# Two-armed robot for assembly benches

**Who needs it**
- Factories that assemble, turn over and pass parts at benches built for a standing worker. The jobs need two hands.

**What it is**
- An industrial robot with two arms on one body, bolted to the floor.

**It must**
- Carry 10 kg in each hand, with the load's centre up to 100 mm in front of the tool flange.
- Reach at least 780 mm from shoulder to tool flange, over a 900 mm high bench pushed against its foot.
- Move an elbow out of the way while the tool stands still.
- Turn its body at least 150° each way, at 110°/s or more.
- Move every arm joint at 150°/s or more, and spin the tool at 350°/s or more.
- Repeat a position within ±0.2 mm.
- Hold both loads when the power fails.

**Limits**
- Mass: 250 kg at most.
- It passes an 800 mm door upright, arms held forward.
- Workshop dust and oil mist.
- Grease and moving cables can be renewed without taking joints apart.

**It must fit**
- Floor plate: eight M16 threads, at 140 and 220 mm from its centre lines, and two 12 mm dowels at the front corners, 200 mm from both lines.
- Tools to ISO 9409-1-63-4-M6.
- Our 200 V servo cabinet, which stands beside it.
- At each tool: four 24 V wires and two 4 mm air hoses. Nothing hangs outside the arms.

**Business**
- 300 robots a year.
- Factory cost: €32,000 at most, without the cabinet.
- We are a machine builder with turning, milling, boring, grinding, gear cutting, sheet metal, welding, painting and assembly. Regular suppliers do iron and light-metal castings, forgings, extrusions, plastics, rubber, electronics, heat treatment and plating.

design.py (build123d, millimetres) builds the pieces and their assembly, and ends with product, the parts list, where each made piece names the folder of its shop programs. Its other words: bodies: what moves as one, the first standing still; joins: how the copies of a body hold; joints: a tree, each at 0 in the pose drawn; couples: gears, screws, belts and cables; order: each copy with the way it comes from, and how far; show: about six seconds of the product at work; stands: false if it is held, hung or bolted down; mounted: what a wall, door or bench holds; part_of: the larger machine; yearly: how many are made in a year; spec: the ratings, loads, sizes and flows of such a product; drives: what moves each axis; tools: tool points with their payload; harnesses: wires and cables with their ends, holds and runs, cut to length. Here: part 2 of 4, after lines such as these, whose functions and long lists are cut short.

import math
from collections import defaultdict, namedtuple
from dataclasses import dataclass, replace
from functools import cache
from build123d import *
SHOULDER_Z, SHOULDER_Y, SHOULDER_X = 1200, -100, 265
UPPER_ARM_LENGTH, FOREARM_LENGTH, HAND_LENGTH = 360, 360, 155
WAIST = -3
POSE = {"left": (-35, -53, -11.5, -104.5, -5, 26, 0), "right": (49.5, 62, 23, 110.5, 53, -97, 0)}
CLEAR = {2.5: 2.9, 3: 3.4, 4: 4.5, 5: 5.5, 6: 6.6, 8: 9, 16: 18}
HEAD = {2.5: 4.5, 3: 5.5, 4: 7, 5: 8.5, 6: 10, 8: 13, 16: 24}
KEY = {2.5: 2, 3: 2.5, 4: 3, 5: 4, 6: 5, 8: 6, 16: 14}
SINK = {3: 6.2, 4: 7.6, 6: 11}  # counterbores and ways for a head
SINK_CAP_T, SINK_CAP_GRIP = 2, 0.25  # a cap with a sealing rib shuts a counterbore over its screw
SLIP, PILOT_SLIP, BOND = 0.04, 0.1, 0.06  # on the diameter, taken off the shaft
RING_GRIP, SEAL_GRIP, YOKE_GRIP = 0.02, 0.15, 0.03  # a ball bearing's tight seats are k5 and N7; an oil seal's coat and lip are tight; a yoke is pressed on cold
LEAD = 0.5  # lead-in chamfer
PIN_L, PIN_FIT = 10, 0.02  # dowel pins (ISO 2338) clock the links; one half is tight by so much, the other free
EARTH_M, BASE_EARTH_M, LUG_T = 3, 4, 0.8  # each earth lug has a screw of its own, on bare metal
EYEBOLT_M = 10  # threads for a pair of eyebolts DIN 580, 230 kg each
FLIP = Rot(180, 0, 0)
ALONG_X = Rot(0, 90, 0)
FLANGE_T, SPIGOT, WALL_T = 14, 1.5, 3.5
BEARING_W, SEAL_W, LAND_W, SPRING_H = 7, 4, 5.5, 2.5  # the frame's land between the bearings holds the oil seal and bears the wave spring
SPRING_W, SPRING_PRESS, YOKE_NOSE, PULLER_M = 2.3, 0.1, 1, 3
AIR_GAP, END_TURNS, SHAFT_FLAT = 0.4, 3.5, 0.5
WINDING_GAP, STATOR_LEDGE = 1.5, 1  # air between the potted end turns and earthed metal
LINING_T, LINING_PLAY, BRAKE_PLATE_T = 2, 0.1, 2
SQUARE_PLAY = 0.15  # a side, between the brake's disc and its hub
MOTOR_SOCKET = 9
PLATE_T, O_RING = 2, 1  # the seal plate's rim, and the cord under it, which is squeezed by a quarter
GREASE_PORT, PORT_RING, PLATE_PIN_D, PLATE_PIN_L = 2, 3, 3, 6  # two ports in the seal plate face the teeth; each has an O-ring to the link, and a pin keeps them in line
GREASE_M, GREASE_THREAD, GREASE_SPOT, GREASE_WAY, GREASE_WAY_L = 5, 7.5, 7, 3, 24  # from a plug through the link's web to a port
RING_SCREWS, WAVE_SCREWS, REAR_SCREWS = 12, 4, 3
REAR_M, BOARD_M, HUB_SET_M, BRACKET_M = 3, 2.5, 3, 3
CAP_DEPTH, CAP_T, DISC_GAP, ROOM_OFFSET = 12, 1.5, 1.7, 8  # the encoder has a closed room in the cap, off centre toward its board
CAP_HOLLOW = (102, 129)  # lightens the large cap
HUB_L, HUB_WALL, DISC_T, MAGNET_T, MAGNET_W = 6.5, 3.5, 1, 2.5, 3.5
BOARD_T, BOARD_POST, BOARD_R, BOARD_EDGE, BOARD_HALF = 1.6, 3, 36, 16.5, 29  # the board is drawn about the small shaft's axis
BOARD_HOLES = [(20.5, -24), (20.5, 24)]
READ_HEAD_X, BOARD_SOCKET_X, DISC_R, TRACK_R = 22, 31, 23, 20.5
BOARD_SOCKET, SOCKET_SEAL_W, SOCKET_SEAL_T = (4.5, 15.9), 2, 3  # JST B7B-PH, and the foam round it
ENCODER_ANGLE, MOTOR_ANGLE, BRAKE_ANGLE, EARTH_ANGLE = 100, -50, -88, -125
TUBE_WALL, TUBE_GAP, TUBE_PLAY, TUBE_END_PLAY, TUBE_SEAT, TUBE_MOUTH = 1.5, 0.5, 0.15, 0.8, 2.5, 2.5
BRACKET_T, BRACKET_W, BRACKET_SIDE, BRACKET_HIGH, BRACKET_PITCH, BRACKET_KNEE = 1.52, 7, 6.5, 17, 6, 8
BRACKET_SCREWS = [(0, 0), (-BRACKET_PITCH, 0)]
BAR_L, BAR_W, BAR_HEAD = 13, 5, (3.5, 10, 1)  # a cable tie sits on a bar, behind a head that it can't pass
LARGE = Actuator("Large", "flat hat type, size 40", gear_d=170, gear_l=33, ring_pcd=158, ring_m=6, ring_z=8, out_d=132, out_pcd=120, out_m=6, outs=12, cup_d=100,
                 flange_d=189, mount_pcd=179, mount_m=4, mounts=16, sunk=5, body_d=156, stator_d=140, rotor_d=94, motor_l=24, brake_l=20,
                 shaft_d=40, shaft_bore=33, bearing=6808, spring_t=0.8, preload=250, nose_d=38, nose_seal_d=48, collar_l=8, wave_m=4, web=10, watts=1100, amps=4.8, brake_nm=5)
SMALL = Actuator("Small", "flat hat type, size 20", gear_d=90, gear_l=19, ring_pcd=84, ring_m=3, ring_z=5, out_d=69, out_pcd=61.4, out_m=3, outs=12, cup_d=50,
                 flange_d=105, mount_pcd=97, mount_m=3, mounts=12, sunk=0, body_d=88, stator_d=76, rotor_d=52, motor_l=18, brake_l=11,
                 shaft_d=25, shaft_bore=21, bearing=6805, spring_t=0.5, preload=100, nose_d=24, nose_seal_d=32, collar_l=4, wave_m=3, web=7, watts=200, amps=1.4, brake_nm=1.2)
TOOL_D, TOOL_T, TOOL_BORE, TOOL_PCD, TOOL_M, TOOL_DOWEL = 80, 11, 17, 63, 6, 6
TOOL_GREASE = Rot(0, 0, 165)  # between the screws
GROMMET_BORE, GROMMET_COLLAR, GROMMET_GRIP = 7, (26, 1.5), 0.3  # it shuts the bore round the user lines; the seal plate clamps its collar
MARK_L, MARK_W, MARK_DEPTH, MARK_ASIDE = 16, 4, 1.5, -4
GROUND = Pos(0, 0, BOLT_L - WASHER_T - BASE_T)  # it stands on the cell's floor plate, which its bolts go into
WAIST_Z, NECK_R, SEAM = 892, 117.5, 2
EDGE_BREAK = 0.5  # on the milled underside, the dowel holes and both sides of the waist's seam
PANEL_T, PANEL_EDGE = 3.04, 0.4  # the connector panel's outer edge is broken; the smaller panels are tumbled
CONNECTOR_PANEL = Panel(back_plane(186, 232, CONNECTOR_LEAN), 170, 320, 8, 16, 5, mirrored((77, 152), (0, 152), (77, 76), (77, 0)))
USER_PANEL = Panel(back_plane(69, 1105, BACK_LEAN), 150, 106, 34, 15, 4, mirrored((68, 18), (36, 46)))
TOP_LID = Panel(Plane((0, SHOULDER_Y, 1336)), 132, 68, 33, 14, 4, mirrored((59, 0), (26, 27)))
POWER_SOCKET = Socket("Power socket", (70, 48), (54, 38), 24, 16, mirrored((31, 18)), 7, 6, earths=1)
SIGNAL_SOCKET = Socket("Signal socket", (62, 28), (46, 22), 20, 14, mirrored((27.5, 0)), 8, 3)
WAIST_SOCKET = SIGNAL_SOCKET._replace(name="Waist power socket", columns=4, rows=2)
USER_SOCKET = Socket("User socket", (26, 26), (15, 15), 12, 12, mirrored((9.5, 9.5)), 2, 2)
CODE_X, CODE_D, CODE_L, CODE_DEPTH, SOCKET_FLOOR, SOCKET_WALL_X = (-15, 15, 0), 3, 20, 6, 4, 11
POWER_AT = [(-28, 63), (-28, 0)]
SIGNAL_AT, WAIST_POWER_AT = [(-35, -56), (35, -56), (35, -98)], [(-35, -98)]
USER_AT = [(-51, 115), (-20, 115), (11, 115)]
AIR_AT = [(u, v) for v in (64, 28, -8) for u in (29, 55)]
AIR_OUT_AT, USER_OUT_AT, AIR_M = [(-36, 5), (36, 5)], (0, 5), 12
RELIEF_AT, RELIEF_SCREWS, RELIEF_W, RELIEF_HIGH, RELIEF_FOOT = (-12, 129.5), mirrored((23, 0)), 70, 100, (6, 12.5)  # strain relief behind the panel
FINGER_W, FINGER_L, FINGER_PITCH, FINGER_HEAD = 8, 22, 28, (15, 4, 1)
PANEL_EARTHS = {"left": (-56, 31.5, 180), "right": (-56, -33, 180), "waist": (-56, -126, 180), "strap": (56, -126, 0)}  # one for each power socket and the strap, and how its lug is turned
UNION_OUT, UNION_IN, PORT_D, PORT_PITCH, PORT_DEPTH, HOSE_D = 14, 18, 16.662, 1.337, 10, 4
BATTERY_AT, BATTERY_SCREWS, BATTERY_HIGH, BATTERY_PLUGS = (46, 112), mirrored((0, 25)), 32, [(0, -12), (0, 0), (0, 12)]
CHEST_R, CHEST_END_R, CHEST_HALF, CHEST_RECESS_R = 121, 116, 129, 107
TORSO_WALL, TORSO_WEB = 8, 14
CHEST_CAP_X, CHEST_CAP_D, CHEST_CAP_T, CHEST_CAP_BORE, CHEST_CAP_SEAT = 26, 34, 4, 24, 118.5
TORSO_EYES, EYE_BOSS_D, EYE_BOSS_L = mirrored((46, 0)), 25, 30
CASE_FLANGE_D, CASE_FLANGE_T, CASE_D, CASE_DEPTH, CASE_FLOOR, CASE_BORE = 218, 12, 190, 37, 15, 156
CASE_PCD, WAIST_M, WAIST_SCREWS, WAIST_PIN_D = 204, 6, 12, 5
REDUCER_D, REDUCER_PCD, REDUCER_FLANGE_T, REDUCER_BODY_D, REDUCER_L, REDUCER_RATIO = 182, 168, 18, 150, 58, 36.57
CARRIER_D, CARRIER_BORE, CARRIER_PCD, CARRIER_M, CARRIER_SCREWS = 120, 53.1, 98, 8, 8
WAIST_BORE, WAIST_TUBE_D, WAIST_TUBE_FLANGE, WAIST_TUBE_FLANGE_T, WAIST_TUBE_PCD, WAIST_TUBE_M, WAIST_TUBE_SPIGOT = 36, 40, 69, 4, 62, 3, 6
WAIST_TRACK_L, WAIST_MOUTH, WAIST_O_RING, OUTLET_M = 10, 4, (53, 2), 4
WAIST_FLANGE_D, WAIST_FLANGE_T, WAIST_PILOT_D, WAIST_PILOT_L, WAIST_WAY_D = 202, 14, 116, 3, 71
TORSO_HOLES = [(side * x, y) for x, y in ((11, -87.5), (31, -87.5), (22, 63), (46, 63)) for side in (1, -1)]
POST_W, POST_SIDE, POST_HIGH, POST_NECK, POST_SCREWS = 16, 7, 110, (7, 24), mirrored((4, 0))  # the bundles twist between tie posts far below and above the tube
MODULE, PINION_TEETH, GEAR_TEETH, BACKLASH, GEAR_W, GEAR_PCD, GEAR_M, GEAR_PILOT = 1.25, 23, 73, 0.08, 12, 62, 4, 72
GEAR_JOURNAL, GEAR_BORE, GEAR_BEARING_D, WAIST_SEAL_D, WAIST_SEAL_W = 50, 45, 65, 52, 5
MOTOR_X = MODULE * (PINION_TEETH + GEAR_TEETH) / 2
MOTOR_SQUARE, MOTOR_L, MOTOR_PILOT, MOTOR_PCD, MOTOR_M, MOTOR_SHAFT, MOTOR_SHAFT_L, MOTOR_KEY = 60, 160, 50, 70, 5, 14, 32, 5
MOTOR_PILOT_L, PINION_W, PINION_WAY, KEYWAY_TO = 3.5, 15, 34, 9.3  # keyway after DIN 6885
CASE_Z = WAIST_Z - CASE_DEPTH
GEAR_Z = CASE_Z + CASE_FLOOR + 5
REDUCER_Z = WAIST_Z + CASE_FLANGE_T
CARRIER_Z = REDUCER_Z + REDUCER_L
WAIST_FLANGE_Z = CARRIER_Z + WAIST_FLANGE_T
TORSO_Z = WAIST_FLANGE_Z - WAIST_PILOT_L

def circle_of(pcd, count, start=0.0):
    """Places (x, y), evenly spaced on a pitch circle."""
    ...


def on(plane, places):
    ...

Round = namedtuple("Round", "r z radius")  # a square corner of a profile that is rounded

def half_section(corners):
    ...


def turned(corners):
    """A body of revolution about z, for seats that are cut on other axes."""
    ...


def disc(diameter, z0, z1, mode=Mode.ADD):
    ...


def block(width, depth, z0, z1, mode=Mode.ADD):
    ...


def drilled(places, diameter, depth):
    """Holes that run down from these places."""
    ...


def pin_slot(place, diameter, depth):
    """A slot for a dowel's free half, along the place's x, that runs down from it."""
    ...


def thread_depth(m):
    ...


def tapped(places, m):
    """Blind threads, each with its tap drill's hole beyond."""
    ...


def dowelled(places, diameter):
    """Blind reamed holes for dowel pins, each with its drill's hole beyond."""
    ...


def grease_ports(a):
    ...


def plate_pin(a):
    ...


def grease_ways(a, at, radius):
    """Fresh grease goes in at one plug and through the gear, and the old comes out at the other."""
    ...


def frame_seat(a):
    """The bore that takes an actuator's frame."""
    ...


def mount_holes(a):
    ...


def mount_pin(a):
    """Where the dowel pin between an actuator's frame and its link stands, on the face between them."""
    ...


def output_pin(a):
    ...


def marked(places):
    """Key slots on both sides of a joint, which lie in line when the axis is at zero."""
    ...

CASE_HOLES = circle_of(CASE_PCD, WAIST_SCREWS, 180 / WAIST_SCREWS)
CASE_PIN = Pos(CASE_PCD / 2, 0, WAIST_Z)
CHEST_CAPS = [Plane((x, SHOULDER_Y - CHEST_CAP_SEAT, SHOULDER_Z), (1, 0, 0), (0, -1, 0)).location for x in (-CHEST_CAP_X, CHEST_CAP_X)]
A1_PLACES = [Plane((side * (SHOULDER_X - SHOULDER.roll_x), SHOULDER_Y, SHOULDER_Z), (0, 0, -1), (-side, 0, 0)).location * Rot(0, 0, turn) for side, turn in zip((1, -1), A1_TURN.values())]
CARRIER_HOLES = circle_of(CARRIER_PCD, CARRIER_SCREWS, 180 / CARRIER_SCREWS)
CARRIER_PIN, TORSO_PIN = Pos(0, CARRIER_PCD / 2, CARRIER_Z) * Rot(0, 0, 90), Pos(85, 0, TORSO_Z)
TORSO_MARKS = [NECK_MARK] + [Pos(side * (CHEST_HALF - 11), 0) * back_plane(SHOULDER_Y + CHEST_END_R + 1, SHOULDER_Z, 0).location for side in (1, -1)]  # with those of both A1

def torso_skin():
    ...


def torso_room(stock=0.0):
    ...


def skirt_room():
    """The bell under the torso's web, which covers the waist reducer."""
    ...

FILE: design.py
def make_torso():
    with BuildPart() as torso:
        add(torso_skin())
        chamfer(torso.faces().sort_by(Axis.Z)[0].edges(), EDGE_BREAK)
        add(torso_room(), mode=Mode.SUBTRACT)
        revolve(half_section(skirt_room()), Axis.Z, mode=Mode.SUBTRACT)
        seat, pilot = TORSO_Z + TORSO_WEB, WAIST_PILOT_D / 2
        revolve(half_section([(0, TORSO_Z), (pilot + LEAD, TORSO_Z), (pilot, TORSO_Z + LEAD), (pilot, seat), (0, seat)]), Axis.Z, mode=Mode.SUBTRACT)
        drilled(on(Pos(0, 0, seat), TORSO_HOLES), CLEAR[CARRIER_M], TORSO_WEB)
        drilled([TORSO_PIN * FLIP], WAIST_PIN_D + PIN_FIT, TORSO_WEB)
        for place in A1_PLACES:
            with Locations(place):
                disc(2 * CHEST_RECESS_R, 0, LARGE.seat_z, Mode.SUBTRACT)
            add(place * turned(frame_seat(LARGE)), mode=Mode.SUBTRACT)
            tapped(on(place * Pos(0, 0, LARGE.seat_z) * FLIP, mount_holes(LARGE)), LARGE.mount_m)
            dowelled([place * mount_pin(LARGE)], LARGE.pin_d)
        with Locations(*CHEST_CAPS):
            disc(CHEST_CAP_D + 2, 0, 10, Mode.SUBTRACT)
        drilled(CHEST_CAPS, CHEST_CAP_BORE, 2 * TORSO_WALL)
        for panel in (USER_PANEL, TOP_LID):
            tapped(on(panel.plane, panel.screws), panel.m)
        tapped(on(TOP_LID.plane, TORSO_EYES), EYEBOLT_M)
        marked(TORSO_MARKS)
    return torso.part


def chest_cap_profile():
    return [(0, -8), ((CHEST_CAP_BORE - BOND) / 2, -8, LEAD), ((CHEST_CAP_BORE - BOND) / 2, 0), (CHEST_CAP_D / 2, 0), (CHEST_CAP_D / 2, CHEST_CAP_T, 1), (0, CHEST_CAP_T)]


def make_chest_cap():
    with BuildPart() as cap:
        revolve(half_section(chest_cap_profile()), Axis.Z)
    return cap.part


# ================================================================ panels
SOCKETS = {CONNECTOR_PANEL.screws: [(POWER_SOCKET, POWER_AT), (SIGNAL_SOCKET, SIGNAL_AT), (WAIST_SOCKET, WAIST_POWER_AT), (USER_SOCKET, USER_AT)], USER_PANEL.screws: [(USER_SOCKET, [USER_OUT_AT])]}
AIR_PORTS = {CONNECTOR_PANEL.screws: AIR_AT, USER_PANEL.screws: AIR_OUT_AT}


def panel_threads(panel):
    """Size and place of the threads for the sockets, the battery, the strain relief and the earth lugs."""
    groups = [(3, kind.screws, places) for kind, places in SOCKETS.get(panel.screws, [])]
    if panel is CONNECTOR_PANEL:
        groups += [(3, BATTERY_SCREWS, [BATTERY_AT]), (3, RELIEF_SCREWS, [RELIEF_AT]), (BASE_EARTH_M, [(0, 0)], [at[:2] for at in PANEL_EARTHS.values()])]
    return [(m, Pos(u + du, v + dv, PANEL_T)) for m, screws, places in groups for u, v in places for du, dv in screws]


def panel_blank(panel):
    with BuildSketch() as blank:
        RectangleRounded(panel.width, panel.height, panel.corner)
        with Locations(*panel.screws):
            Circle(CLEAR[panel.m] / 2, mode=Mode.SUBTRACT)
        for kind, places in SOCKETS.get(panel.screws, []):
            with Locations(*places):
                add(socket_outline(kind, 0.3), mode=Mode.SUBTRACT)
        for place in AIR_PORTS.get(panel.screws, []):
            with Locations(place):
                Circle(AIR_M / 2 + 0.25, mode=Mode.SUBTRACT)
    return blank.sketch


def make_panel(panel):
    with BuildPart() as plate:
        extrude(panel_blank(panel), PANEL_T)
        if panel is CONNECTOR_PANEL:
            chamfer(plate.faces().sort_by(Axis.Z)[-1].outer_wire().edges(), PANEL_EDGE)
        for m, spot in panel_threads(panel):
            drilled([spot], m, PANEL_T)
    return plate.part


def socket_outline(kind, grow=0.0):
    width, height = (size + 2 * grow for size in kind.body)
    with BuildSketch() as outline:
        Circle(width / 2) if kind is USER_SOCKET else RectangleRounded(width, height, 3)
    return outline.sketch


def code_holes(kind):
    return [Pos(x, kind.body[1] / 2 - CODE_D, SOCKET_FLOOR) for x in CODE_X] if kind in (POWER_SOCKET, SIGNAL_SOCKET) else []


def make_coding_key():
    with BuildPart() as key:
        revolve(half_section([(0, -CODE_DEPTH), ((CODE_D + SLIP) / 2, -CODE_DEPTH, LEAD), ((CODE_D + SLIP) / 2, CODE_L - CODE_DEPTH, LEAD), (0, CODE_L - CODE_DEPTH)]), Axis.Z)
    return key.part


def make_socket(kind):
    """A flanged panel connector; its shroud looks along +z."""
    with BuildPart() as socket:
        with BuildSketch():
            RectangleRounded(*kind.flange, 3)
            with Locations(*kind.screws):
                Circle(CLEAR[3] / 2, mode=Mode.SUBTRACT)
        extrude(amount=3)
        extrude(socket_outline(kind, 1), kind.out)
        extrude(socket_outline(kind), -kind.back)
        extrude(Pos(0, 0, SOCKET_FLOOR) * socket_outline(kind, -1), kind.out, mode=Mode.SUBTRACT)
        if code_holes(kind):
            drilled(code_holes(kind), CODE_D, CODE_DEPTH)
        if kind is WAIST_SOCKET:
            with Locations((SOCKET_WALL_X, 0)):
                block(3, kind.body[1], SOCKET_FLOOR, kind.out - 1)
    return socket.part


def make_air_union():
    """Bulkhead union: an Rc3/8 port (ISO 7-1) outside, a push-in fitting for 4 mm hose inside."""
    with BuildPart() as union:
        with BuildSketch():
            RegularPolygon(10, 6, major_radius=False, rotation=30)
        extrude(amount=UNION_OUT)
        disc(AIR_M, -UNION_IN, 0)
        disc(PORT_D, UNION_OUT - PORT_DEPTH, UNION_OUT, Mode.SUBTRACT)
        disc(HOSE_D, -UNION_IN, -6, Mode.SUBTRACT)
        disc(HOSE_D - 1, -6, UNION_OUT, Mode.SUBTRACT)
    return union.part


def make_union_nut():
    with BuildPart() as nut:
        with BuildSketch():
            RegularPolygon(9, 6, major_radius=False)
            Circle(AIR_M / 2, mode=Mode.SUBTRACT)
        extrude(amount=6)
    return nut.part


def make_battery():
    with BuildPart() as pack:
        block(12, 58, 0, 3)
        block(20, 42, 0, BATTERY_HIGH)
        drilled(on(Pos(0, 0, 3), BATTERY_SCREWS), CLEAR[3], 3)
        with Locations(*BATTERY_PLUGS):
            block(4.8, 6.1, BATTERY_HIGH - 4.6, BATTERY_HIGH, Mode.SUBTRACT)
    return pack.part


def relief_fingers():
    """They point along y from the origin."""
    with BuildSketch() as fingers:
        with Locations((0, FINGER_L)), GridLocations(FINGER_PITCH, 0, 3, 1):
            Rectangle(FINGER_W, FINGER_L, align=(Align.CENTER, Align.MAX))
            RectangleRounded(*FINGER_HEAD, align=(Align.CENTER, Align.MAX))
    return fingers.sketch


def make_strain_relief():
    """A channel that stands on the back of the connector panel; each harness is tied to one of its three fingers."""
    t, (toe, heel) = PANEL_T, RELIEF_FOOT
    root = 5 * t - heel
    with BuildPart() as relief:
        with BuildSketch(Plane.YZ) as channel:
            Polygon((toe, 0), (toe, t), (t - heel, t), (t - heel, RELIEF_HIGH - t), (root, RELIEF_HIGH - t), (root, RELIEF_HIGH), (-heel, RELIEF_HIGH), (-heel, 0), align=None)
            fillet(channel.vertices().group_by(Axis.X)[1], t)
            fillet(channel.vertices().group_by(Axis.X)[0], 2 * t)
        extrude(amount=RELIEF_W / 2, both=True)
        extrude(Pos(0, root, RELIEF_HIGH) * relief_fingers(), t, dir=(0, 0, -1))
        drilled(on(Pos(0, 0, t), RELIEF_SCREWS), CLEAR[3], t)
    return relief.part


def tie_bar(top, width, length):
    """An upright neck, with the headed bar that a level bundle is tied to."""
    with BuildSketch() as bar:
        with Locations((0, top - length)):
            Rectangle(width, length + BAR_W / 2, align=(Align.CENTER, Align.MIN))
        with Locations((-BAR_L, top)):
            Rectangle(BAR_L, BAR_W, align=(Align.MIN, Align.CENTER))
            RectangleRounded(*BAR_HEAD, align=(Align.MAX, Align.CENTER))
    return bar.sketch


def bracket_head(top):
    return tie_bar(top, BRACKET_W, BRACKET_HIGH - BRACKET_KNEE)


def make_cable_bracket():
    """An angle on two screws, with a bar on top. The outer screw is at the origin, and the harness runs along x over both."""
    t, side = BRACKET_T, BRACKET_SIDE
    with BuildPart() as bracket:
        with BuildSketch(Plane.YZ.offset(BRACKET_W / 2)) as angle:
            Polygon((-BRACKET_W / 2, 0), (side + t, 0), (side + t, BRACKET_KNEE), (side, BRACKET_KNEE), (side, t), (-BRACKET_W / 2, t), align=None)
            fillet(angle.vertices().sort_by_distance((side + t, 0))[0], 2 * t)
            fillet(angle.vertices().sort_by_distance((side, t))[0], t)
        extrude(amount=-BRACKET_W - BRACKET_PITCH)
        extrude(Plane.XZ.offset(-side) * bracket_head(BRACKET_HIGH), t, dir=(0, 1, 0))
        drilled(on(Pos(0, 0, t), BRACKET_SCREWS), CLEAR[BRACKET_M], t)
    return bracket.part


def make_tie_post():
    """A tall angle on two screws; the harness passes over them. An upright bundle is tied to its neck."""
    t, side, shoulder = PANEL_T, POST_SIDE, POST_HIGH - POST_NECK[1]
    with BuildPart() as post:
        with BuildSketch(Plane.YZ) as angle:
            Polygon((-side, 0), (side + t, 0), (side + t, shoulder), (side, shoulder), (side, t), (-side, t), align=None)
            fillet(angle.vertices().sort_by_distance((side + t, 0))[0], 2 * t)
            fillet(angle.vertices().sort_by_distance((side, t))[0], t)
        extrude(amount=POST_W / 2, both=True)
        extrude(Plane.XZ.offset(-side) * tie_bar(POST_HIGH, *POST_NECK), t, dir=(0, 1, 0))
        drilled(on(Pos(0, 0, t), POST_SCREWS), CLEAR[BRACKET_M], t)
    return post.part


# ================================================================ actuators
def ring_holes(a):
    return circle_of(a.ring_pcd, RING_SCREWS)


def rear_holes(a):
    return circle_of(a.rear_pcd, REAR_SCREWS, 30)


def wave_holes(a):
    return circle_of(a.wave_pcd, WAVE_SCREWS)


def frame_profile(a):
    front, seat, lip = a.gear_l, (a.bearing_d - RING_GRIP) / 2, a.seal_d / 2 - 1
    outside = [(a.hub_d / 2, a.hub_z, LEAD), (a.hub_d / 2, front - SPIGOT), ((a.out_d - SLIP) / 2, front - SPIGOT, 0.3), ((a.out_d - SLIP) / 2, front),
               (a.flange_d / 2, front, LEAD), (a.flange_d / 2, a.seat_z, LEAD), ((a.pilot_d - PILOT_SLIP) / 2, a.seat_z), ((a.pilot_d - PILOT_SLIP) / 2, a.seat_z + 5),
               (a.body_d / 2, a.seat_z + 6), (a.body_d / 2, a.brake_z, LEAD)]
    inside = [(a.stator_d / 2, a.brake_z, LEAD), (a.stator_d / 2, a.yoke_z), (lip, a.yoke_z), (lip, a.land_z + SEAL_W), (a.seal_d / 2, a.land_z + SEAL_W),
              (a.seal_d / 2, a.land_z, 0.3), (seat, a.land_z), (seat, a.hub_z, LEAD)]
    return outside + inside


def make_frame(a):
    with BuildPart() as frame:
        revolve(half_section(frame_profile(a)), Axis.Z)
        stator, floor = a.stator_d / 2, a.gear_l + WALL_T
        pocket = [(a.hub_d / 2, floor), (stator - STATOR_LEDGE, floor), (stator - STATOR_LEDGE, a.stack_z), (stator, a.stack_z), (stator, a.stack_end), (a.hub_d / 2, a.stack_end)]
        revolve(half_section(pocket), Axis.Z, mode=Mode.SUBTRACT)
        seat = a.bearing_d / 2  # H6: the rear bearing's outer ring slides in it
        revolve(half_section([(0, a.spring_z), (seat, a.spring_z), (seat, a.yoke_z - LEAD), (seat + LEAD, a.yoke_z), (0, a.yoke_z)]), Axis.Z, mode=Mode.SUBTRACT)
        front = Pos(0, 0, a.gear_l) * FLIP
        drilled(on(front, mount_holes(a)), CLEAR[a.mount_m], FLANGE_T)
        drilled([mount_pin(a) * FLIP], a.pin_d + PIN_FIT, FLANGE_T)
        if a.sunk:
            drilled(on(front, mount_holes(a)), SINK[a.mount_m], a.sunk)
        tapped(on(front, ring_holes(a)), a.ring_m)
        tapped(on(Pos(0, 0, a.brake_z), rear_holes(a)), REAR_M)
    return frame.part


def shaft_profile(a, stock=0.0):
    """With stock, as it is before the nose, the journal and the yoke's seat are ground. The yoke stops on the journal's end."""
    front, tail, collar = a.nose_seal_z + 0.5, a.disc_z + DISC_T, a.wave_pcd / 2 + a.wave_m
    nose, journal, seat = ((d / 2 + stock) for d in (a.nose_d - SLIP / 2, a.shaft_d + RING_GRIP / 2, a.yoke_bore + YOKE_GRIP))
    slim = (a.tail_d - SLIP) / 2
    return [(nose, front, LEAD), (nose, a.wave_z), (collar, a.wave_z, 0.3), (collar, a.hub_z - 1, 0.3), (a.shaft_d / 2 + 1.5, a.hub_z - 1), (a.shaft_d / 2 + 1.5, a.hub_z),
            (journal, a.hub_z), (journal, a.yoke_z - 1), (journal - 0.1, a.yoke_z), (seat, a.yoke_z), (seat, a.brake_z - 3.5), (slim, a.brake_z - 2.5), (slim, tail, 0.3),
            (a.shaft_bore / 2, tail, 0.3), (a.shaft_bore / 2, front, 0.3)]


def make_shaft(a):
    with BuildPart() as shaft:
        revolve(half_section(shaft_profile(a)), Axis.Z)
        drilled(on(Pos(0, 0, a.wave_z) * FLIP, wave_holes(a)), a.wave_m, a.collar_l)
        with Locations((a.flat_r + 1, 0)):  # drives the brake's hub and the slit disc
            block(2, a.tail_d, a.brake_z - 2.5, a.length, Mode.SUBTRACT)
    return shaft.part


def yoke_profile(a, stock=0.0):
    rim, hub, bore, web, end = (a.yoke_d - BOND) / 2, a.yoke_hub_d / 2, a.yoke_bore / 2 - stock, a.stack_end + 2.5, a.brake_z - 2
    return [(rim, a.stack_z, 0.3), (rim, a.stack_end), (rim + 1, a.stack_end), (rim + 1, web, 0.3), (hub, web), (hub, end, LEAD),
            (bore, end, 0.3 + stock), (bore, a.yoke_z, 0.1 + stock), (a.yoke_cup_d / 2, a.yoke_z), (a.yoke_cup_d / 2, a.stack_z, 0.3)]


def puller_holes(a):
    return circle_of((a.yoke_hub_d + a.yoke_cup_d) / 2, 2, 90)


def make_yoke(a):
    with BuildPart() as yoke:
        revolve(half_section(yoke_profile(a)), Axis.Z)
        with BuildSketch(Plane.XY.offset(a.yoke_z)):  # leaves a nose that bears on the bearing's inner ring only
            Circle(a.yoke_cup_d / 2)
            Circle(a.shaft_d / 2 + 1.5, mode=Mode.SUBTRACT)
        extrude(amount=YOKE_NOSE, mode=Mode.SUBTRACT)
        drilled(on(Pos(0, 0, a.brake_z), puller_holes(a)), PULLER_M, a.brake_z - a.yoke_z)
    return yoke.part


def hub_profile(a):
    bore, start, end = a.tail_d / 2, a.disc_z - HUB_L, a.disc_z + DISC_T + MAGNET_T
    return [(bore + HUB_WALL, start, 0.3), (bore + HUB_WALL, a.disc_z), (bore + 1 - BOND / 2, a.disc_z), (bore + 1 - BOND / 2, end), (bore, end), (bore, start, 0.3)]


def hub_screw_place(a):
    return Pos(a.tail_d / 2 + HUB_WALL, 0, a.disc_z - HUB_L / 2) * ALONG_X


def make_disc_hub(a):
    with BuildPart() as hub:
        revolve(half_section(hub_profile(a)), Axis.Z)
        drilled([hub_screw_place(a)], HUB_SET_M, HUB_WALL + 1)
    return hub.part


def cap_profile(a):
    """Its collar guides the cable tube, and has a rounded mouth that hides the tube's end from the wires."""
    inner, way, guide, collar = a.room_r - 1, a.tube_bore / 2, a.tube_d / 2 + TUBE_PLAY, a.length - TUBE_MOUTH - TUBE_SEAT
    return [(a.body_d / 2, a.encoder_z, 0.3), (a.body_d / 2, a.length, 0.3), Round(way, a.length, TUBE_MOUTH - 0.3), (way, a.length - TUBE_MOUTH), (guide, a.length - TUBE_MOUTH),
            (guide, collar, 0.3), (inner, collar), (inner, a.encoder_z)]


def plug_places(a):
    """The mouths of an actuator's sockets."""
    return {"motor": Rot(0, 0, MOTOR_ANGLE) * Pos(a.stator_d / 2 + 1, 0, a.encoder_z + 8), "brake": Rot(0, 0, BRAKE_ANGLE) * Pos(a.plug_r, 0, a.encoder_z + 11),
            "encoder": Rot(0, 0, ENCODER_ANGLE) * Pos(BOARD_SOCKET_X + a.board_shift, 0, a.encoder_z + BOARD_POST + BOARD_T + 6)}


def earth_place(a):
    return Rot(0, 0, EARTH_ANGLE) * Pos(a.bracket_r, 0, a.length)


def cap_bracket(a):
    return Pos(a.bracket_r, 0, a.length)


# Length, width and corner of the cap's openings for the sockets. Only the encoder's leads into the encoder's room.
WINDOWS = {"encoder": (6, 18, 2.1), "brake": (9, 12, 3.3), "motor": (21, 12, 3.3)}


def window_place(a, plug):
    """On the cap's outer face; the motor's is a notch in the rim."""
    mouth = plug_places(a)[plug]
    return mouth * Pos((WINDOWS[plug][0] - MOTOR_SOCKET) / 2 - 1 if plug == "motor" else 0, 0, a.length - mouth.position.Z)


def make_rear_cap(a):
    with BuildPart() as cap:
        revolve(half_section(cap_profile(a)), Axis.Z)
        with BuildSketch(Plane.XY.offset(a.encoder_z)):
            with PolarLocations(ROOM_OFFSET, 1, ENCODER_ANGLE):
                Circle(a.room_r + ROOM_OFFSET)
            Circle(a.cap_collar_d / 2, mode=Mode.SUBTRACT)
        extrude(amount=CAP_DEPTH, mode=Mode.SUBTRACT)
        if a is LARGE:
            add(make_ring(*CAP_HOLLOW, a.encoder_z, a.length - CAP_T), mode=Mode.SUBTRACT)
        for plug, window in WINDOWS.items():
            with BuildSketch(Plane(window_place(a, plug))):
                RectangleRounded(*window)
            extrude(amount=-CAP_DEPTH - CAP_T, mode=Mode.SUBTRACT)
        drilled(on(Pos(0, 0, a.length), rear_holes(a)), CLEAR[REAR_M], CAP_DEPTH + CAP_T)
        tapped(on(cap_bracket(a), BRACKET_SCREWS), BRACKET_M)
        tapped([earth_place(a)], EARTH_M)
    return cap.part


def make_socket_seal():
    """Self-adhesive foam under the cap's window, snug round the board's socket."""
    with BuildPart() as seal:
        with BuildSketch():
            RectangleRounded(BOARD_SOCKET[0] + 2 * SOCKET_SEAL_W, WINDOWS["encoder"][1] + 2 * SOCKET_SEAL_W, 1)
            Rectangle(*BOARD_SOCKET, mode=Mode.SUBTRACT)
        extrude(amount=SOCKET_SEAL_T)
    return seal.part


def seal_plate_profile(a):
    """It shuts the gear's grease in: an O-ring under its rim, and a seal on the shaft's nose. The link's web holds it down."""
    rim, boss, way, guide, top = (a.plate_d - SLIP) / 2, a.plate_boss_d / 2, a.tube_bore / 2, a.tube_d / 2 + TUBE_PLAY, a.nose_seal_z + SEAL_W
    front = [(boss, a.mouth_z, 1), (boss, 0)] if a.mouth_z else []
    return [Round(way, a.mouth_z, TUBE_MOUTH - 0.3), *front, (rim, 0, 0.2), (rim, PLATE_T, 0.3), (boss, PLATE_T), (boss, top), (a.nose_seal_d / 2, top, LEAD),
            (a.nose_seal_d / 2, a.nose_seal_z), (guide, a.nose_seal_z, 0.3), (guide, a.mouth_z + TUBE_MOUTH), (way, a.mouth_z + TUBE_MOUTH)]


def make_seal_plate(a):
    with BuildPart() as plate:
        revolve(half_section(seal_plate_profile(a)), Axis.Z)
        with Locations(*on(FLIP, grease_ports(a))):
            CounterBoreHole(GREASE_PORT / 2, PORT_RING / 2 + O_RING, 0.75 * O_RING, PLATE_T)
        drilled([plate_pin(a) * FLIP], PLATE_PIN_D - PIN_FIT, PLATE_T)
    return plate.part


def tube_ends(a):
    return a.mouth_z + TUBE_MOUTH, a.length - TUBE_MOUTH - TUBE_END_PLAY


def make_cable_tube(a):
    """It lies dry between the seal plate and the rear cap, and keeps the wires off the shaft."""
    return make_ring(a.tube_bore, a.tube_d, *tube_ends(a))


def make_encoder_board():
    with BuildPart() as board:
        with BuildSketch():
            Circle(BOARD_R)
            with Locations((BOARD_EDGE, 0)):
                Rectangle(BOARD_R, 2 * BOARD_HALF, align=(Align.MIN, Align.CENTER), mode=Mode.INTERSECT)
            with Locations(*BOARD_HOLES):
                Circle(BOARD_M / 2 + 0.1, mode=Mode.SUBTRACT)
        extrude(amount=BOARD_T)
    return board.part


def make_read_head():
    """A fork: the detector lies under the slit disc and the lamp over it."""
    gap = 0.5 + HUB_L - BOARD_POST - BOARD_T
    with BuildPart() as head:
        block(9, 10, 0, 6.4)
        with Locations((-1.5, 0)):
            block(7, 10, gap - 0.5, gap + DISC_T + 0.5, Mode.SUBTRACT)
    return head.part


def make_ring(bore, outside, z0, z1):
    with BuildPart() as ring:
        disc(outside, z0, z1)
        disc(bore, z0, z1, Mode.SUBTRACT)
    return ring.part


def make_slit_disc(a):
    return make_ring(a.tail_d + 2, 2 * (DISC_R + a.board_shift), a.disc_z, a.disc_z + DISC_T)


def make_turn_magnet(a):
    return make_ring(a.tail_d + 2, a.tail_d + 2 + 2 * MAGNET_W, a.disc_z + DISC_T, a.disc_z + DISC_T + MAGNET_T)


def make_rotor(a):
    return make_ring(a.yoke_d, a.rotor_d, a.stack_z, a.stack_end)


def make_stator(a):
    """Laminations with their potted end turns; the leads rise from the rim, past the brake's coil, to a socket."""
    bore, potting, mouth = a.rotor_d + 2 * AIR_GAP, a.stator_d - 2 * (STATOR_LEDGE + WINDING_GAP), plug_places(a)["motor"]
    with BuildPart() as stator:
        disc(potting, a.stack_z - END_TURNS, a.stack_end + END_TURNS)
        disc(bore + 2 * WINDING_GAP, a.stack_z - END_TURNS, a.stack_end + END_TURNS, Mode.SUBTRACT)
        add(make_ring(bore, a.stator_d - BOND, a.stack_z, a.stack_end))
        with Locations(mouth * Pos(1.5 - MOTOR_SOCKET / 2, 0)):
            block(3, 7, a.stack_end - mouth.position.Z, -9)
        with Locations(mouth):
            block(MOTOR_SOCKET, MOTOR_SOCKET, -10, 0)
            block(7.2, 7.2, -6.1, 0, Mode.SUBTRACT)
    return stator.part


def make_brake_body(a):
    """End plate, armature and field core; the core carries the encoder board, the coil's socket, and the seal that keeps the lining's dust from the encoder."""
    z, bore, lining, outside, spigot = a.brake_z, a.tail_d / 2 + HUB_WALL + 0.5, a.rotor_d / 2 - 0.5, a.body_d / 2, (a.stator_d - SLIP) / 2
    plate, armature = a.lining_z - LINING_PLAY, a.lining_z + LINING_T + LINING_PLAY
    with BuildPart() as body:
        revolve(half_section([(bore, z - SPIGOT), (spigot, z - SPIGOT, 0.3), (spigot, z), (outside, z), (outside, z + 4.5), (outside - 0.8, z + 4.5), (outside - 0.8, z + 5),
                              (outside, z + 5), (outside, a.encoder_z), (bore, a.encoder_z), (bore, armature), (lining, armature), (lining, plate), (bore, plate)]), Axis.Z)
        drilled([Pos(0, 0, a.encoder_z)], a.dust_seal_d, SEAL_W)
        drilled(on(Pos(0, 0, a.encoder_z), rear_holes(a)), CLEAR[REAR_M], a.brake_l)
        with Locations(plug_places(a)["motor"] * Pos(MOTOR_SOCKET / 2, 0)):  # the notch for the motor's leads lies in the rim, outside the coil
            block(2 * MOTOR_SOCKET + 1, MOTOR_SOCKET + 1, -a.brake_l - CAP_DEPTH, 0, Mode.SUBTRACT)
        with Locations(plug_places(a)["brake"]):
            block(6.4, 7.8, -11, 0)
            block(4.8, 6.1, -4.6, 0, Mode.SUBTRACT)
        with Locations(*on(board_place(a), BOARD_HOLES)):
            disc(5, -BOARD_POST, 0)
            disc(BOARD_M, -6, 0, Mode.SUBTRACT)
    return body.part

def board_place(a):
    return Rot(0, 0, ENCODER_ANGLE) * Pos(a.board_shift, 0, a.encoder_z + BOARD_POST)


def brake_square(a, play=0.0):
    """The brake hub's outline: a square with turned corners."""
    with BuildSketch() as square:
        Circle(a.tail_d / 2 + HUB_WALL + play)
        Rectangle(a.tail_d + 3.5 + 2 * play, a.tail_d + 3.5 + 2 * play, mode=Mode.INTERSECT)
    return square.sketch


def make_brake_hub(a):
    start, end = a.brake_z - 2, a.disc_z - HUB_L
    with BuildPart() as hub:
        extrude(Pos(0, 0, start) * brake_square(a), a.lining_z + LINING_T + 1.5 - start)
        disc(a.dust_track_d, start, end)
        with BuildSketch(Plane.XY.offset(start)):
            Circle(a.tail_d / 2)
            with Locations((a.flat_r + SLIP / 2 + SHAFT_FLAT / 2, 0)):
                Rectangle(SHAFT_FLAT, a.tail_d / 2, mode=Mode.SUBTRACT)
        extrude(amount=end - start, mode=Mode.SUBTRACT)
    return hub.part


def make_brake_disc(a):
    """It floats on the hub's square, so that the armature clamps it against the end plate."""
    with BuildPart() as lining:
        with BuildSketch(Plane.XY.offset(a.lining_z)):
            Circle(a.rotor_d / 2 - 2)
            add(brake_square(a, SQUARE_PLAY), mode=Mode.SUBTRACT)
        extrude(amount=LINING_T)
    return lining.part


def raceway(a, play=0.0):
    """The vee of the crossed rollers."""
    r, z = (a.out_d - SLIP) / 2 + play, (a.ring_z + a.gear_l - 3.5) / 2
    return [(r, z - a.ring_m), (r + a.ring_m, z), (r, z + a.ring_m)]


def make_circular_spline(a):
    r, bore, end = (a.out_d - SLIP) / 2, a.cup_d / 2 + 0.05, a.gear_l - 3.5
    with BuildPart() as ring:
        revolve(half_section([(r, 0, LEAD), *raceway(a), (r, end), (bore, end), (bore, PLATE_T), (a.plate_d / 2, PLATE_T), (a.plate_d / 2, 0, 0.3)]), Axis.Z)
        add(make_ring(a.o_ring_d - 0.4 * O_RING, a.o_ring_d + 2.4 * O_RING, PLATE_T, PLATE_T + 0.75 * O_RING), mode=Mode.SUBTRACT)
        drilled(on(FLIP, circle_of(a.out_pcd, a.outs)), a.out_m, thread_depth(a.out_m))
        dowelled([output_pin(a) * FLIP], a.pin_d)
    return ring.part


def make_flexspline(a):
    """The hat-shaped flexspline, with the cross-roller bearing's outer ring and seal on its brim."""
    r, cup, face, back = (a.out_d - SLIP) / 2 + 0.05, a.cup_d / 2, a.ring_z, a.gear_l
    with BuildPart() as hat:
        revolve(half_section([(r, face), (a.gear_d / 2, face, 0.2), (a.gear_d / 2, back), (a.out_d / 2, back, LEAD), (a.out_d / 2, back - 2), (cup - 0.6, back - 2), (cup - 0.6, 2.5),
                              (cup, 2.5), (cup, back - 2.6), (r, back - 2.6), *raceway(a, 0.05)[::-1]]), Axis.Z)
        drilled(on(Pos(0, 0, back), ring_holes(a)), CLEAR[a.ring_m], back - face)
    return hat.part


def make_wave_generator(a):
    outside, recess = a.cup_d / 2 - 0.65, (a.wave_pcd + SINK[a.wave_m]) / 2
    with BuildPart() as plug:
        revolve(half_section([(outside, 3, 0.3), (outside, a.wave_z, 0.3), (a.nose_d / 2, a.wave_z, LEAD), (a.nose_d / 2, a.wave_z - 3), (recess, a.wave_z - 3), (recess, 3)]), Axis.Z)
        drilled(on(Pos(0, 0, a.wave_z), wave_holes(a)), CLEAR[a.wave_m], 3)
    return plug.part


def ball_groove(r):
    return [(r, BEARING_W / 2 - 1.5), (r - 0.6, BEARING_W / 2), (r, BEARING_W / 2 + 1.5)]


def make_inner_ring(bore, outside):
    r, middle = bore / 2, bore / 2 + 0.16 * (outside - bore)
    with BuildPart() as ring:
        revolve(half_section([(r, 0, 0.3), (middle, 0), *ball_groove(middle), (middle, BEARING_W), (r, BEARING_W, 0.3)]), Axis.Z)
    return ring.part


def make_outer_ring(bore, outside):
    """With the balls and shields."""
    r, middle = outside / 2, bore / 2 + 0.16 * (outside - bore) + 0.05
    with BuildPart() as ring:
        revolve(half_section([(middle, 0.3), (r - 2, 0.3), (r - 2, 0), (r, 0, 0.3), (r, BEARING_W, 0.3), (r - 2, BEARING_W), (r - 2, BEARING_W - 0.3),
                              (middle, BEARING_W - 0.3), *ball_groove(middle)[::-1]]), Axis.Z)
    return ring.part


def make_oil_seal(bore, outside, width=SEAL_W):
    """Its open side, at z = 0, faces the grease."""
    r, lip = (outside + SEAL_GRIP) / 2, (bore - SEAL_GRIP / 2) / 2
    with BuildPart() as seal:
        revolve(half_section([(r - 1.2, 0), (r, 0, 0.3), (r, width, 0.3), (r - 2, width), (lip + 0.8, width - 0.5), (lip, 1.5), (lip + 0.6, 0.6), (lip + 1.4, 0.6),
                              (lip + 1.4, width - 1.4), (r - 1.2, width - 1.4)]), Axis.Z)
    return seal.part


def make_o_ring(bore, cord):
    with BuildPart() as ring:
        Torus((bore + cord) / 2, cord / 2)
    return ring.part


def make_wave_spring(a):
    """Four waves between the frame's land and the rear bearing's outer ring."""
    outside = a.bearing_d / 2 - 0.1
    middle, low, high = outside - SPRING_W / 2, a.spring_z - SPRING_PRESS, a.spring_z + SPRING_H + SPRING_PRESS - a.spring_t
    half = [(0, high), (middle / math.sqrt(2), low), (middle, high), (outside + 1, high)]
    wave = [(-x, z) for x, z in half[:0:-1]] + half
    with BuildPart() as spring:
        with BuildSketch(Plane.XZ):
            with BuildLine():
                for (x0, z0), (x1, z1) in zip(wave, wave[1:]):
                    for t in (0, a.spring_t):
                        Bezier((x0, z0 + t), ((x0 + x1) / 2, z0 + t), ((x0 + x1) / 2, z1 + t), (x1, z1 + t))
                for x, z in (wave[0], wave[-1]):
                    Line((x, z), (x, z + a.spring_t))
            make_face()
        extrude(amount=outside + 1, both=True)
        add(make_ring(2 * (outside - SPRING_W), 2 * outside, a.land_z, a.yoke_z), mode=Mode.INTERSECT)
    return spring.part


TOOL_PIN, TOOL_THREADS, TOOL_DOWELS = output_pin(SMALL), circle_of(TOOL_PCD, 4, 45), circle_of(TOOL_PCD, 1)
TOOL_SCREWS = circle_of(SMALL.out_pcd, SMALL.outs)[1:]  # the tool's dowel hole takes the first one's place
TOOL_MARK = Pos(MARK_ASIDE, TOOL_D / 2, -TOOL_T) * FLIP  # a notch in the rim, in line with the hand's zero mark


TOOL_FLOOR = SMALL.mouth_z - 0.3  # of the recess for the seal plate
GROMMET_SEAT = TOOL_FLOOR - GROMMET_COLLAR[1]


def tool_flange_profile():
    recess, collar = SMALL.plate_boss_d / 2 + 0.5, GROMMET_COLLAR[0] / 2 + 0.5
    return [(TOOL_D / 2, -TOOL_T, LEAD), (TOOL_D / 2, SPIGOT, LEAD), (SMALL.out_d / 2, SPIGOT, LEAD), (SMALL.out_d / 2, 0), (recess, 0, LEAD), (recess, TOOL_FLOOR),
            (collar, TOOL_FLOOR, 0.3), (collar, GROMMET_SEAT), (TOOL_BORE / 2, GROMMET_SEAT, LEAD), (TOOL_BORE / 2, -TOOL_T, LEAD)]


def make_tool_grommet():
    bore, body, collar, top = GROMMET_BORE / 2, (TOOL_BORE + GROMMET_GRIP) / 2, GROMMET_COLLAR[0] / 2, SMALL.mouth_z + GROMMET_GRIP
    with BuildPart() as grommet:
        revolve(half_section([(bore, 0.2 - TOOL_T, LEAD), (body, 0.2 - TOOL_T, LEAD), (body, GROMMET_SEAT), (collar, GROMMET_SEAT), (collar, top), (bore, top, LEAD)]), Axis.Z)
    return grommet.part


def make_tool_flange():
    face = Pos(0, 0, -TOOL_T) * FLIP
    with BuildPart() as flange:
        revolve(half_section(tool_flange_profile()), Axis.Z)
        with Locations(*on(face, TOOL_SCREWS)):
            CounterBoreHole(CLEAR[SMALL.out_m] / 2, SINK[SMALL.out_m] / 2, TOOL_T - SMALL.web, TOOL_T)
        drilled(on(face, TOOL_THREADS), TOOL_M, TOOL_T)
        drilled(on(face, TOOL_DOWELS), TOOL_DOWEL - 0.2, TOOL_T - 1.5)
        drilled(on(face, TOOL_DOWELS), TOOL_DOWEL, TOOL_T - 3)
        drilled([TOOL_PIN], SMALL.pin_d + PIN_FIT, TOOL_T)
        drilled([TOOL_MARK], MARK_W, MARK_W)
        grease_ways(SMALL, TOOL_GREASE, TOOL_D / 2)
    return flange.part


# ================================================================ waist drive
REDUCER_HOLES = circle_of(REDUCER_PCD, WAIST_SCREWS, 180 / WAIST_SCREWS)
MOTOR_HOLES = [(MOTOR_X + x, y) for x, y in circle_of(MOTOR_PCD, 4, 45)]
GEAR_HOLES = circle_of(GEAR_PCD, 4)
CASE_POSTS = {name: Rot(0, 0, angle) * Pos(42, 0, CASE_Z) * FLIP * Rot(0, 0, -90) for name, angle in (("left", -110), ("right", 180), ("waist", 110))}
FLANGE_POSTS = {name: Rot(0, 0, angle) * Pos(48, 0, WAIST_FLANGE_Z) * Rot(0, 0, turn)
                for name, angle, turn in (("left torso", 0, 0), ("right torso", 180, 0), ("waist torso", -90, 0), ("left neck", -45, 90), ("right neck", -135, 90))}
WAIST_TUBE_HOLES, GREASE_OUTLET = circle_of(WAIST_TUBE_PCD, 4, 45), Pos(0, 23.3, CARRIER_Z + WAIST_TUBE_FLANGE_T)
CASE_EARTH, CASE_GREASE = (-20, -80), [(0, 66), (10, -66)]  # seen from below; grease goes in here, and out at the top of the centre tube
GEAR_SEAT_Z = CASE_Z + CASE_FLOOR - BEARING_W


def post_holes(posts):
    return [seat for post in posts.values() for seat in on(post, POST_SCREWS)]


def gear_case_profile():
    floor, pilot, seat = CASE_Z + CASE_FLOOR, (CASE_D - PILOT_SLIP) / 2, (GEAR_BEARING_D - RING_GRIP) / 2
    seal, seal_z, guide, mouth = WAIST_SEAL_D / 2, GEAR_SEAT_Z - 1, WAIST_TUBE_D / 2 + TUBE_GAP, CASE_Z - WAIST_MOUTH
    return [(pilot, CASE_Z, 1), (pilot, WAIST_Z), (CASE_FLANGE_D / 2, WAIST_Z, LEAD), (CASE_FLANGE_D / 2, REDUCER_Z, LEAD), (CASE_BORE / 2, REDUCER_Z, LEAD), (CASE_BORE / 2, floor),
            (seat, floor, LEAD), (seat, GEAR_SEAT_Z), (seat - 1.5, GEAR_SEAT_Z), (seat - 1.5, seal_z), (seal, seal_z, LEAD), (seal, seal_z - WAIST_SEAL_W), (guide, seal_z - WAIST_SEAL_W),
            (guide, CASE_Z), (WAIST_BORE / 2, CASE_Z), Round(WAIST_BORE / 2, mouth, WAIST_MOUTH - 0.5), (seal, mouth, 1), (seal, CASE_Z)]


def waist_tube_profile(stock=0.0):
    """With stock, as it is before the seal's track is ground."""
    bore, track, wall, spigot = WAIST_BORE / 2, WAIST_TUBE_D / 2 + stock, WAIST_TUBE_D / 2 + 0.5, (CARRIER_BORE - SLIP) / 2
    foot, top = CASE_Z + 1, CARRIER_Z + WAIST_TUBE_FLANGE_T
    return [(bore, foot, 0.3), (track - 0.7, foot), (track, foot + 2), (track, foot + WAIST_TRACK_L), (wall, foot + WAIST_TRACK_L + 1), (wall, CARRIER_Z - WAIST_TUBE_SPIGOT),
            (spigot, CARRIER_Z - WAIST_TUBE_SPIGOT, LEAD), (spigot, CARRIER_Z), (WAIST_TUBE_FLANGE / 2, CARRIER_Z, 0.3), (WAIST_TUBE_FLANGE / 2, top, 0.3), Round(bore, top, TUBE_MOUTH)]


def make_waist_cable_tube():
    with BuildPart() as tube:
        revolve(half_section(waist_tube_profile()), Axis.Z)
        drilled(on(Pos(0, 0, CARRIER_Z + WAIST_TUBE_FLANGE_T), WAIST_TUBE_HOLES), CLEAR[WAIST_TUBE_M], WAIST_TUBE_FLANGE_T)
        drilled([GREASE_OUTLET], OUTLET_M, WAIST_TUBE_FLANGE_T + WAIST_TUBE_SPIGOT)
    return tube.part


def waist_flange_profile():
    rim, pilot, way, under = WAIST_FLANGE_D / 2, (WAIST_PILOT_D - PILOT_SLIP) / 2, WAIST_WAY_D / 2, CARRIER_Z - WAIST_PILOT_L
    return [(rim, under, 1), (rim, TORSO_Z, 1), (pilot, TORSO_Z), (pilot, WAIST_FLANGE_Z, LEAD), (way, WAIST_FLANGE_Z, 1), (way, CARRIER_Z, LEAD),
            (CARRIER_D / 2, CARRIER_Z), (CARRIER_D / 2, under, LEAD)]


def make_waist_flange():
    with BuildPart() as flange:
        revolve(half_section(waist_flange_profile()), Axis.Z)
        drilled(on(Pos(0, 0, WAIST_FLANGE_Z), CARRIER_HOLES), CLEAR[CARRIER_M], WAIST_FLANGE_T)
        drilled(on(Pos(0, 0, TORSO_Z), TORSO_HOLES), CARRIER_M, WAIST_FLANGE_T)
        pin_slot(CARRIER_PIN * FLIP, WAIST_PIN_D, WAIST_FLANGE_T)
        dowelled([TORSO_PIN], WAIST_PIN_D)
        tapped(post_holes(FLANGE_POSTS), BRACKET_M)
    return flange.part


def make_gear_case():
    under = Pos(0, 0, CASE_Z) * FLIP
    with BuildPart() as case:
        revolve(half_section(gear_case_profile()), Axis.Z)
        drilled(on(Pos(0, 0, REDUCER_Z), CASE_HOLES), CLEAR[WAIST_M], CASE_FLANGE_T)
        drilled([CASE_PIN * FLIP], WAIST_PIN_D + PIN_FIT, CASE_FLANGE_T)
        tapped(on(Pos(0, 0, REDUCER_Z), REDUCER_HOLES), WAIST_M)
        drilled(on(under, [(MOTOR_X, 0)]), MOTOR_PILOT, MOTOR_PILOT_L)
        drilled(on(under, [(MOTOR_X, 0)]), PINION_WAY, CASE_FLOOR)
        tapped(on(under, MOTOR_HOLES), MOTOR_M)
        tapped(post_holes(CASE_POSTS), BRACKET_M)
        tapped(on(under, [CASE_EARTH]), EARTH_M)
        drilled(on(under, CASE_GREASE), GREASE_M, CASE_FLOOR)
    return case.part


def tip_r(teeth):
    return MODULE * (teeth / 2 + 1)


def tooth_gaps(teeth, z):
    """The gaps between involute teeth of 20 degrees; a tooth stands on +x."""
    pitch_r, pressure = MODULE * teeth / 2, math.radians(20)
    base_r, root_r, past = pitch_r * math.cos(pressure), pitch_r - 1.25 * MODULE, tip_r(teeth) + 0.25

    def flank(r, side):
        roll = math.acos(min(base_r / r, 1))
        angle = (math.pi * MODULE / 2 + BACKLASH) / (2 * pitch_r) + math.tan(roll) - roll - math.tan(pressure) + pressure
        return r * math.cos(angle), side * r * math.sin(angle)

    with BuildSketch() as gap:
        with BuildLine():
            for side in (1, -1):
                ThreePointArc(flank(root_r, side), flank(pitch_r, side), flank(past, side))
            for r in (root_r, past):
                Line(flank(r, 1), flank(r, -1))
        make_face()
    with BuildSketch(Plane.XY.offset(z)) as gaps:
        with PolarLocations(0, teeth, 180 / teeth):
            add(gap.sketch)
    return gaps.sketch


def centre_gear_profile(stock=0.0):
    journal, top, shoulder, end = (GEAR_JOURNAL + RING_GRIP / 2) / 2 + stock, GEAR_Z + GEAR_W, GEAR_SEAT_Z + BEARING_W, GEAR_SEAT_Z
    return [(journal, end, LEAD), (journal, shoulder), (journal + 2, shoulder), (journal + 2, GEAR_Z), (tip_r(GEAR_TEETH), GEAR_Z), (tip_r(GEAR_TEETH), top),
            (GEAR_PILOT / 2, top, LEAD), (GEAR_PILOT / 2, top - 2), (GEAR_BORE / 2, top - 2, LEAD), (GEAR_BORE / 2, end, LEAD)]


def make_centre_gear():
    with BuildPart() as gear:
        revolve(half_section(centre_gear_profile()), Axis.Z)
        extrude(tooth_gaps(GEAR_TEETH, GEAR_Z), GEAR_W, dir=(0, 0, 1), mode=Mode.SUBTRACT)
        drilled(on(Pos(0, 0, GEAR_Z + GEAR_W), GEAR_HOLES), CLEAR[GEAR_M], GEAR_W)
    return gear.part


def pinion_profile():
    top = CASE_Z + MOTOR_SHAFT_L + 0.5
    return [(MOTOR_SHAFT / 2 + 5, CASE_Z + 4, LEAD), (MOTOR_SHAFT / 2 + 5, top - PINION_W), (tip_r(PINION_TEETH), top - PINION_W), (tip_r(PINION_TEETH), top),
            (MOTOR_SHAFT / 2, top, 0.3), (MOTOR_SHAFT / 2, CASE_Z + 4, LEAD)]


def make_pinion():
    with BuildPart() as pinion:
        revolve(half_section(pinion_profile()), Axis.Z)
        extrude(tooth_gaps(PINION_TEETH, CASE_Z), 2 * MOTOR_SHAFT_L, dir=(0, 0, 1), mode=Mode.SUBTRACT)
        with Locations((KEYWAY_TO / 2, 0)):
            block(KEYWAY_TO, MOTOR_KEY, CASE_Z, REDUCER_Z, Mode.SUBTRACT)
    return pinion.part


WAIST_PLUGS = {plug: Plane((x, MOTOR_SQUARE / 2 + 12, CASE_Z - down), (0, 0, 1), (0, 1, 0)).location for plug, x, down in (("motor", -12, 60), ("brake", -12, 80), ("encoder", -12, 130))}


def make_waist_motor():
    with BuildPart() as motor:
        block(MOTOR_SQUARE, MOTOR_SQUARE, CASE_Z - MOTOR_L, CASE_Z)
        disc(MOTOR_PCD + 10, CASE_Z - MOTOR_L, CASE_Z, Mode.INTERSECT)
        with PolarLocations(MOTOR_PCD / 2 + 2, 4, 45):
            disc(16, CASE_Z - MOTOR_L, CASE_Z - 7, Mode.SUBTRACT)
        drilled(on(Pos(0, 0, CASE_Z), circle_of(MOTOR_PCD, 4, 45)), CLEAR[MOTOR_M], 7)
        disc(MOTOR_PILOT - SLIP, CASE_Z, CASE_Z + 3)
        disc(MOTOR_SHAFT + 4.1, CASE_Z - 30, CASE_Z + 3, Mode.SUBTRACT)
        for place, (width, length, depth) in zip(WAIST_PLUGS.values(), ((7.2, 7.2, 6.1), (4.8, 6.1, 4.6), (4.8, 16.1, 4.6))):
            with Locations(place):
                block(width + 3, length + 3, -14, 0)
                block(width, length, -depth, 0, Mode.SUBTRACT)
    return motor.part


def make_waist_motor_shaft():
    """With its key."""
    end = CASE_Z + MOTOR_SHAFT_L
    with BuildPart() as shaft:
        disc(MOTOR_SHAFT + 4, CASE_Z - 29.9, CASE_Z + 4)
        disc(MOTOR_SHAFT - 0.02, CASE_Z + 4, end)
        with Locations((KEYWAY_TO / 2, 0)):
            block(KEYWAY_TO - 0.6, MOTOR_KEY - 0.02, end - 22, end - 2)
        disc(MOTOR_M, end - 12, end, Mode.SUBTRACT)
    return shaft.part


def main_bearings(play):
    """The carrier's outline between the reducer's two angular-contact bearings."""
    r = (CARRIER_D - SLIP) / 2 + play
    return [(r, REDUCER_Z + 4), (r + 6, REDUCER_Z + 10), (r + 6, CARRIER_Z - 20), (r, CARRIER_Z - 14)]


def make_reducer_case():
    bore, spigot, top = (CARRIER_D - SLIP) / 2 + 0.05, (CASE_BORE - SLIP) / 2, CARRIER_Z - 6
    with BuildPart() as case:
        revolve(half_section([(bore, REDUCER_Z - 6), (spigot, REDUCER_Z - 6, LEAD), (spigot, REDUCER_Z), (REDUCER_D / 2, REDUCER_Z), (REDUCER_D / 2, REDUCER_Z + REDUCER_FLANGE_T, LEAD),
                              (REDUCER_BODY_D / 2, REDUCER_Z + REDUCER_FLANGE_T), (REDUCER_BODY_D / 2, top, 1), (bore, top), *main_bearings(0.05)[::-1]]), Axis.Z)
        drilled(on(Pos(0, 0, REDUCER_Z + REDUCER_FLANGE_T), REDUCER_HOLES), CLEAR[WAIST_M], REDUCER_FLANGE_T)
    return case.part


def make_reducer_carrier():
    r, bore, cord = (CARRIER_D - SLIP) / 2, CARRIER_BORE / 2, WAIST_O_RING[1]
    gland, floor = bore + 0.75 * cord, CARRIER_Z - 1.4 * cord
    with BuildPart() as carrier:
        revolve(half_section([(r, REDUCER_Z - 6), *main_bearings(0), (r, CARRIER_Z, LEAD), (gland, CARRIER_Z), (gland, floor), (bore, floor), (bore, REDUCER_Z - 6)]), Axis.Z)
        drilled(on(Pos(0, 0, CARRIER_Z), CARRIER_HOLES), CARRIER_M, thread_depth(CARRIER_M))
        drilled(on(Pos(0, 0, CARRIER_Z), WAIST_TUBE_HOLES), WAIST_TUBE_M, thread_depth(WAIST_TUBE_M))
        dowelled([CARRIER_PIN], WAIST_PIN_D)
    return carrier.part


def make_reducer_input():
    foot = GEAR_Z + GEAR_W - 2
    with BuildPart() as sleeve:
        revolve(half_section([((GEAR_PILOT - SLIP) / 2, foot, LEAD), ((GEAR_PILOT - SLIP) / 2, foot + 12), (GEAR_BORE / 2 + 4, foot + 12), (GEAR_BORE / 2 + 4, REDUCER_Z + 20),
                              (GEAR_BORE / 2, REDUCER_Z + 20), (GEAR_BORE / 2, foot)]), Axis.Z)
        drilled(on(Pos(0, 0, foot) * FLIP, GEAR_HOLES), GEAR_M, thread_depth(GEAR_M))
    return sleeve.part


# ================================================================ screws and pins
def make_cap_screw(m, length):
    with BuildPart() as screw:
        disc(HEAD[m], 0, m)
        disc(m, -length, 0)
        with BuildSketch(Plane.XY.offset(m)):
            RegularPolygon(KEY[m] / 2, 6, major_radius=False)
        extrude(amount=-0.55 * m, mode=Mode.SUBTRACT)
    return screw.part


def make_set_screw(m, length):
    with BuildPart() as screw:
        disc(m, -length, 0)
        with BuildSketch():
            RegularPolygon(m / 4, 6, major_radius=False)
        extrude(amount=-0.4 * m, mode=Mode.SUBTRACT)
    return screw.part


def make_sink_cap(m):
    rib = (SINK[m] + SINK_CAP_GRIP) / 2
    with BuildPart() as cap:
        revolve(half_section([(0, 0), (rib, 0, 0.6), (rib, SINK_CAP_T, 0.3), (0, SINK_CAP_T)]), Axis.Z)
    return cap.part


def make_dowel_pin(diameter, length=PIN_L):
    with BuildPart() as pin:
        revolve(half_section([(0, 0), (diameter / 2, 0, 0.3), (diameter / 2, length, 0.3), (0, length)]), Axis.Z)
    return pin.part


# ================================================================ where every copy goes, and in which order
PAINT, BLUE = "#dfe3d2 paint", "#3f47c4 paint"
PLACES, BODIES, SCREWS, PINS = defaultdict(list), defaultdict(list), {}, {}
JOINS, JOINTS, COUPLES, DRIVES, ORDER, CLOSING, TOOLS = [], [], [], [], [], [], []
TIES, PLUGS, EARTHS = {}, {}, {}


def arm_frames(side):
    """The frames of an arm's shoulder and of its seven links: x along the arm, z along the bend axes."""
    out = 1 if side == "left" else -1
    frames = [Rot(0, 0, WAIST) * Plane((out * SHOULDER_X, SHOULDER_Y, SHOULDER_Z), (out, 0, 0), (0, -1, 0)).location]
    for index, (angle, reach) in enumerate(zip(POSE[side], (0, 0, UPPER_ARM_LENGTH, 0, FOREARM_LENGTH, 0, HAND_LENGTH))):
        frames.append(frames[-1] * (Rot(0, 0, angle) if index % 2 else Rot(angle, 0, 0) * Pos(reach, 0, 0)))
    return frames


def point(where, x=0.0, y=0.0, z=0.0, frame=GROUND):
    return [round(v, 4) for v in (frame * where * Pos(x, y, z)).position]


def way(where, x=0.0, y=0.0, z=0.0):
    return [round(v, 7) for v in (where * Pos(x, y, z)).position - where.position]


def place(piece, body, *locations):
    """Adds copies of a piece to a body, and gives their names."""
    first = len(PLACES[piece]) + 1
    PLACES[piece] += locations
    names = [f"{piece}-{first + i}" for i in range(len(locations))]
    BODIES[body] += names
    return names


def put(names, where, travel):
    """A step of the assembly: they come along z of that place, from so far off."""
    return {"put": names, "from": way(where, z=math.copysign(1, travel)), "travel": abs(travel)}


def screws(m, length, body, seats, kind="Screw"):
    piece = f"{kind} M{m}x{length}"
    SCREWS[piece] = {"bought": f"ISO4762 M{m}x{length}", "finish": {"Screw": "blackened steel", "Painted screw": PAINT, "Earth screw": "zinc steel"}[kind]}
    return put(place(piece, body, *seats), seats[0], length + 45)


def dowel(diameter, body, seat, pressed_into):
    piece = f"Dowel pin {diameter}x{PIN_L}"
    PINS[piece] = {"bought": f"ISO2338 {diameter}x{PIN_L}"}
    (pin,) = place(piece, body, seat * Pos(0, 0, -PIN_L / 2))
    JOINS.append([pin, pressed_into, "press"])
    return put([pin], seat, PIN_L + 45)
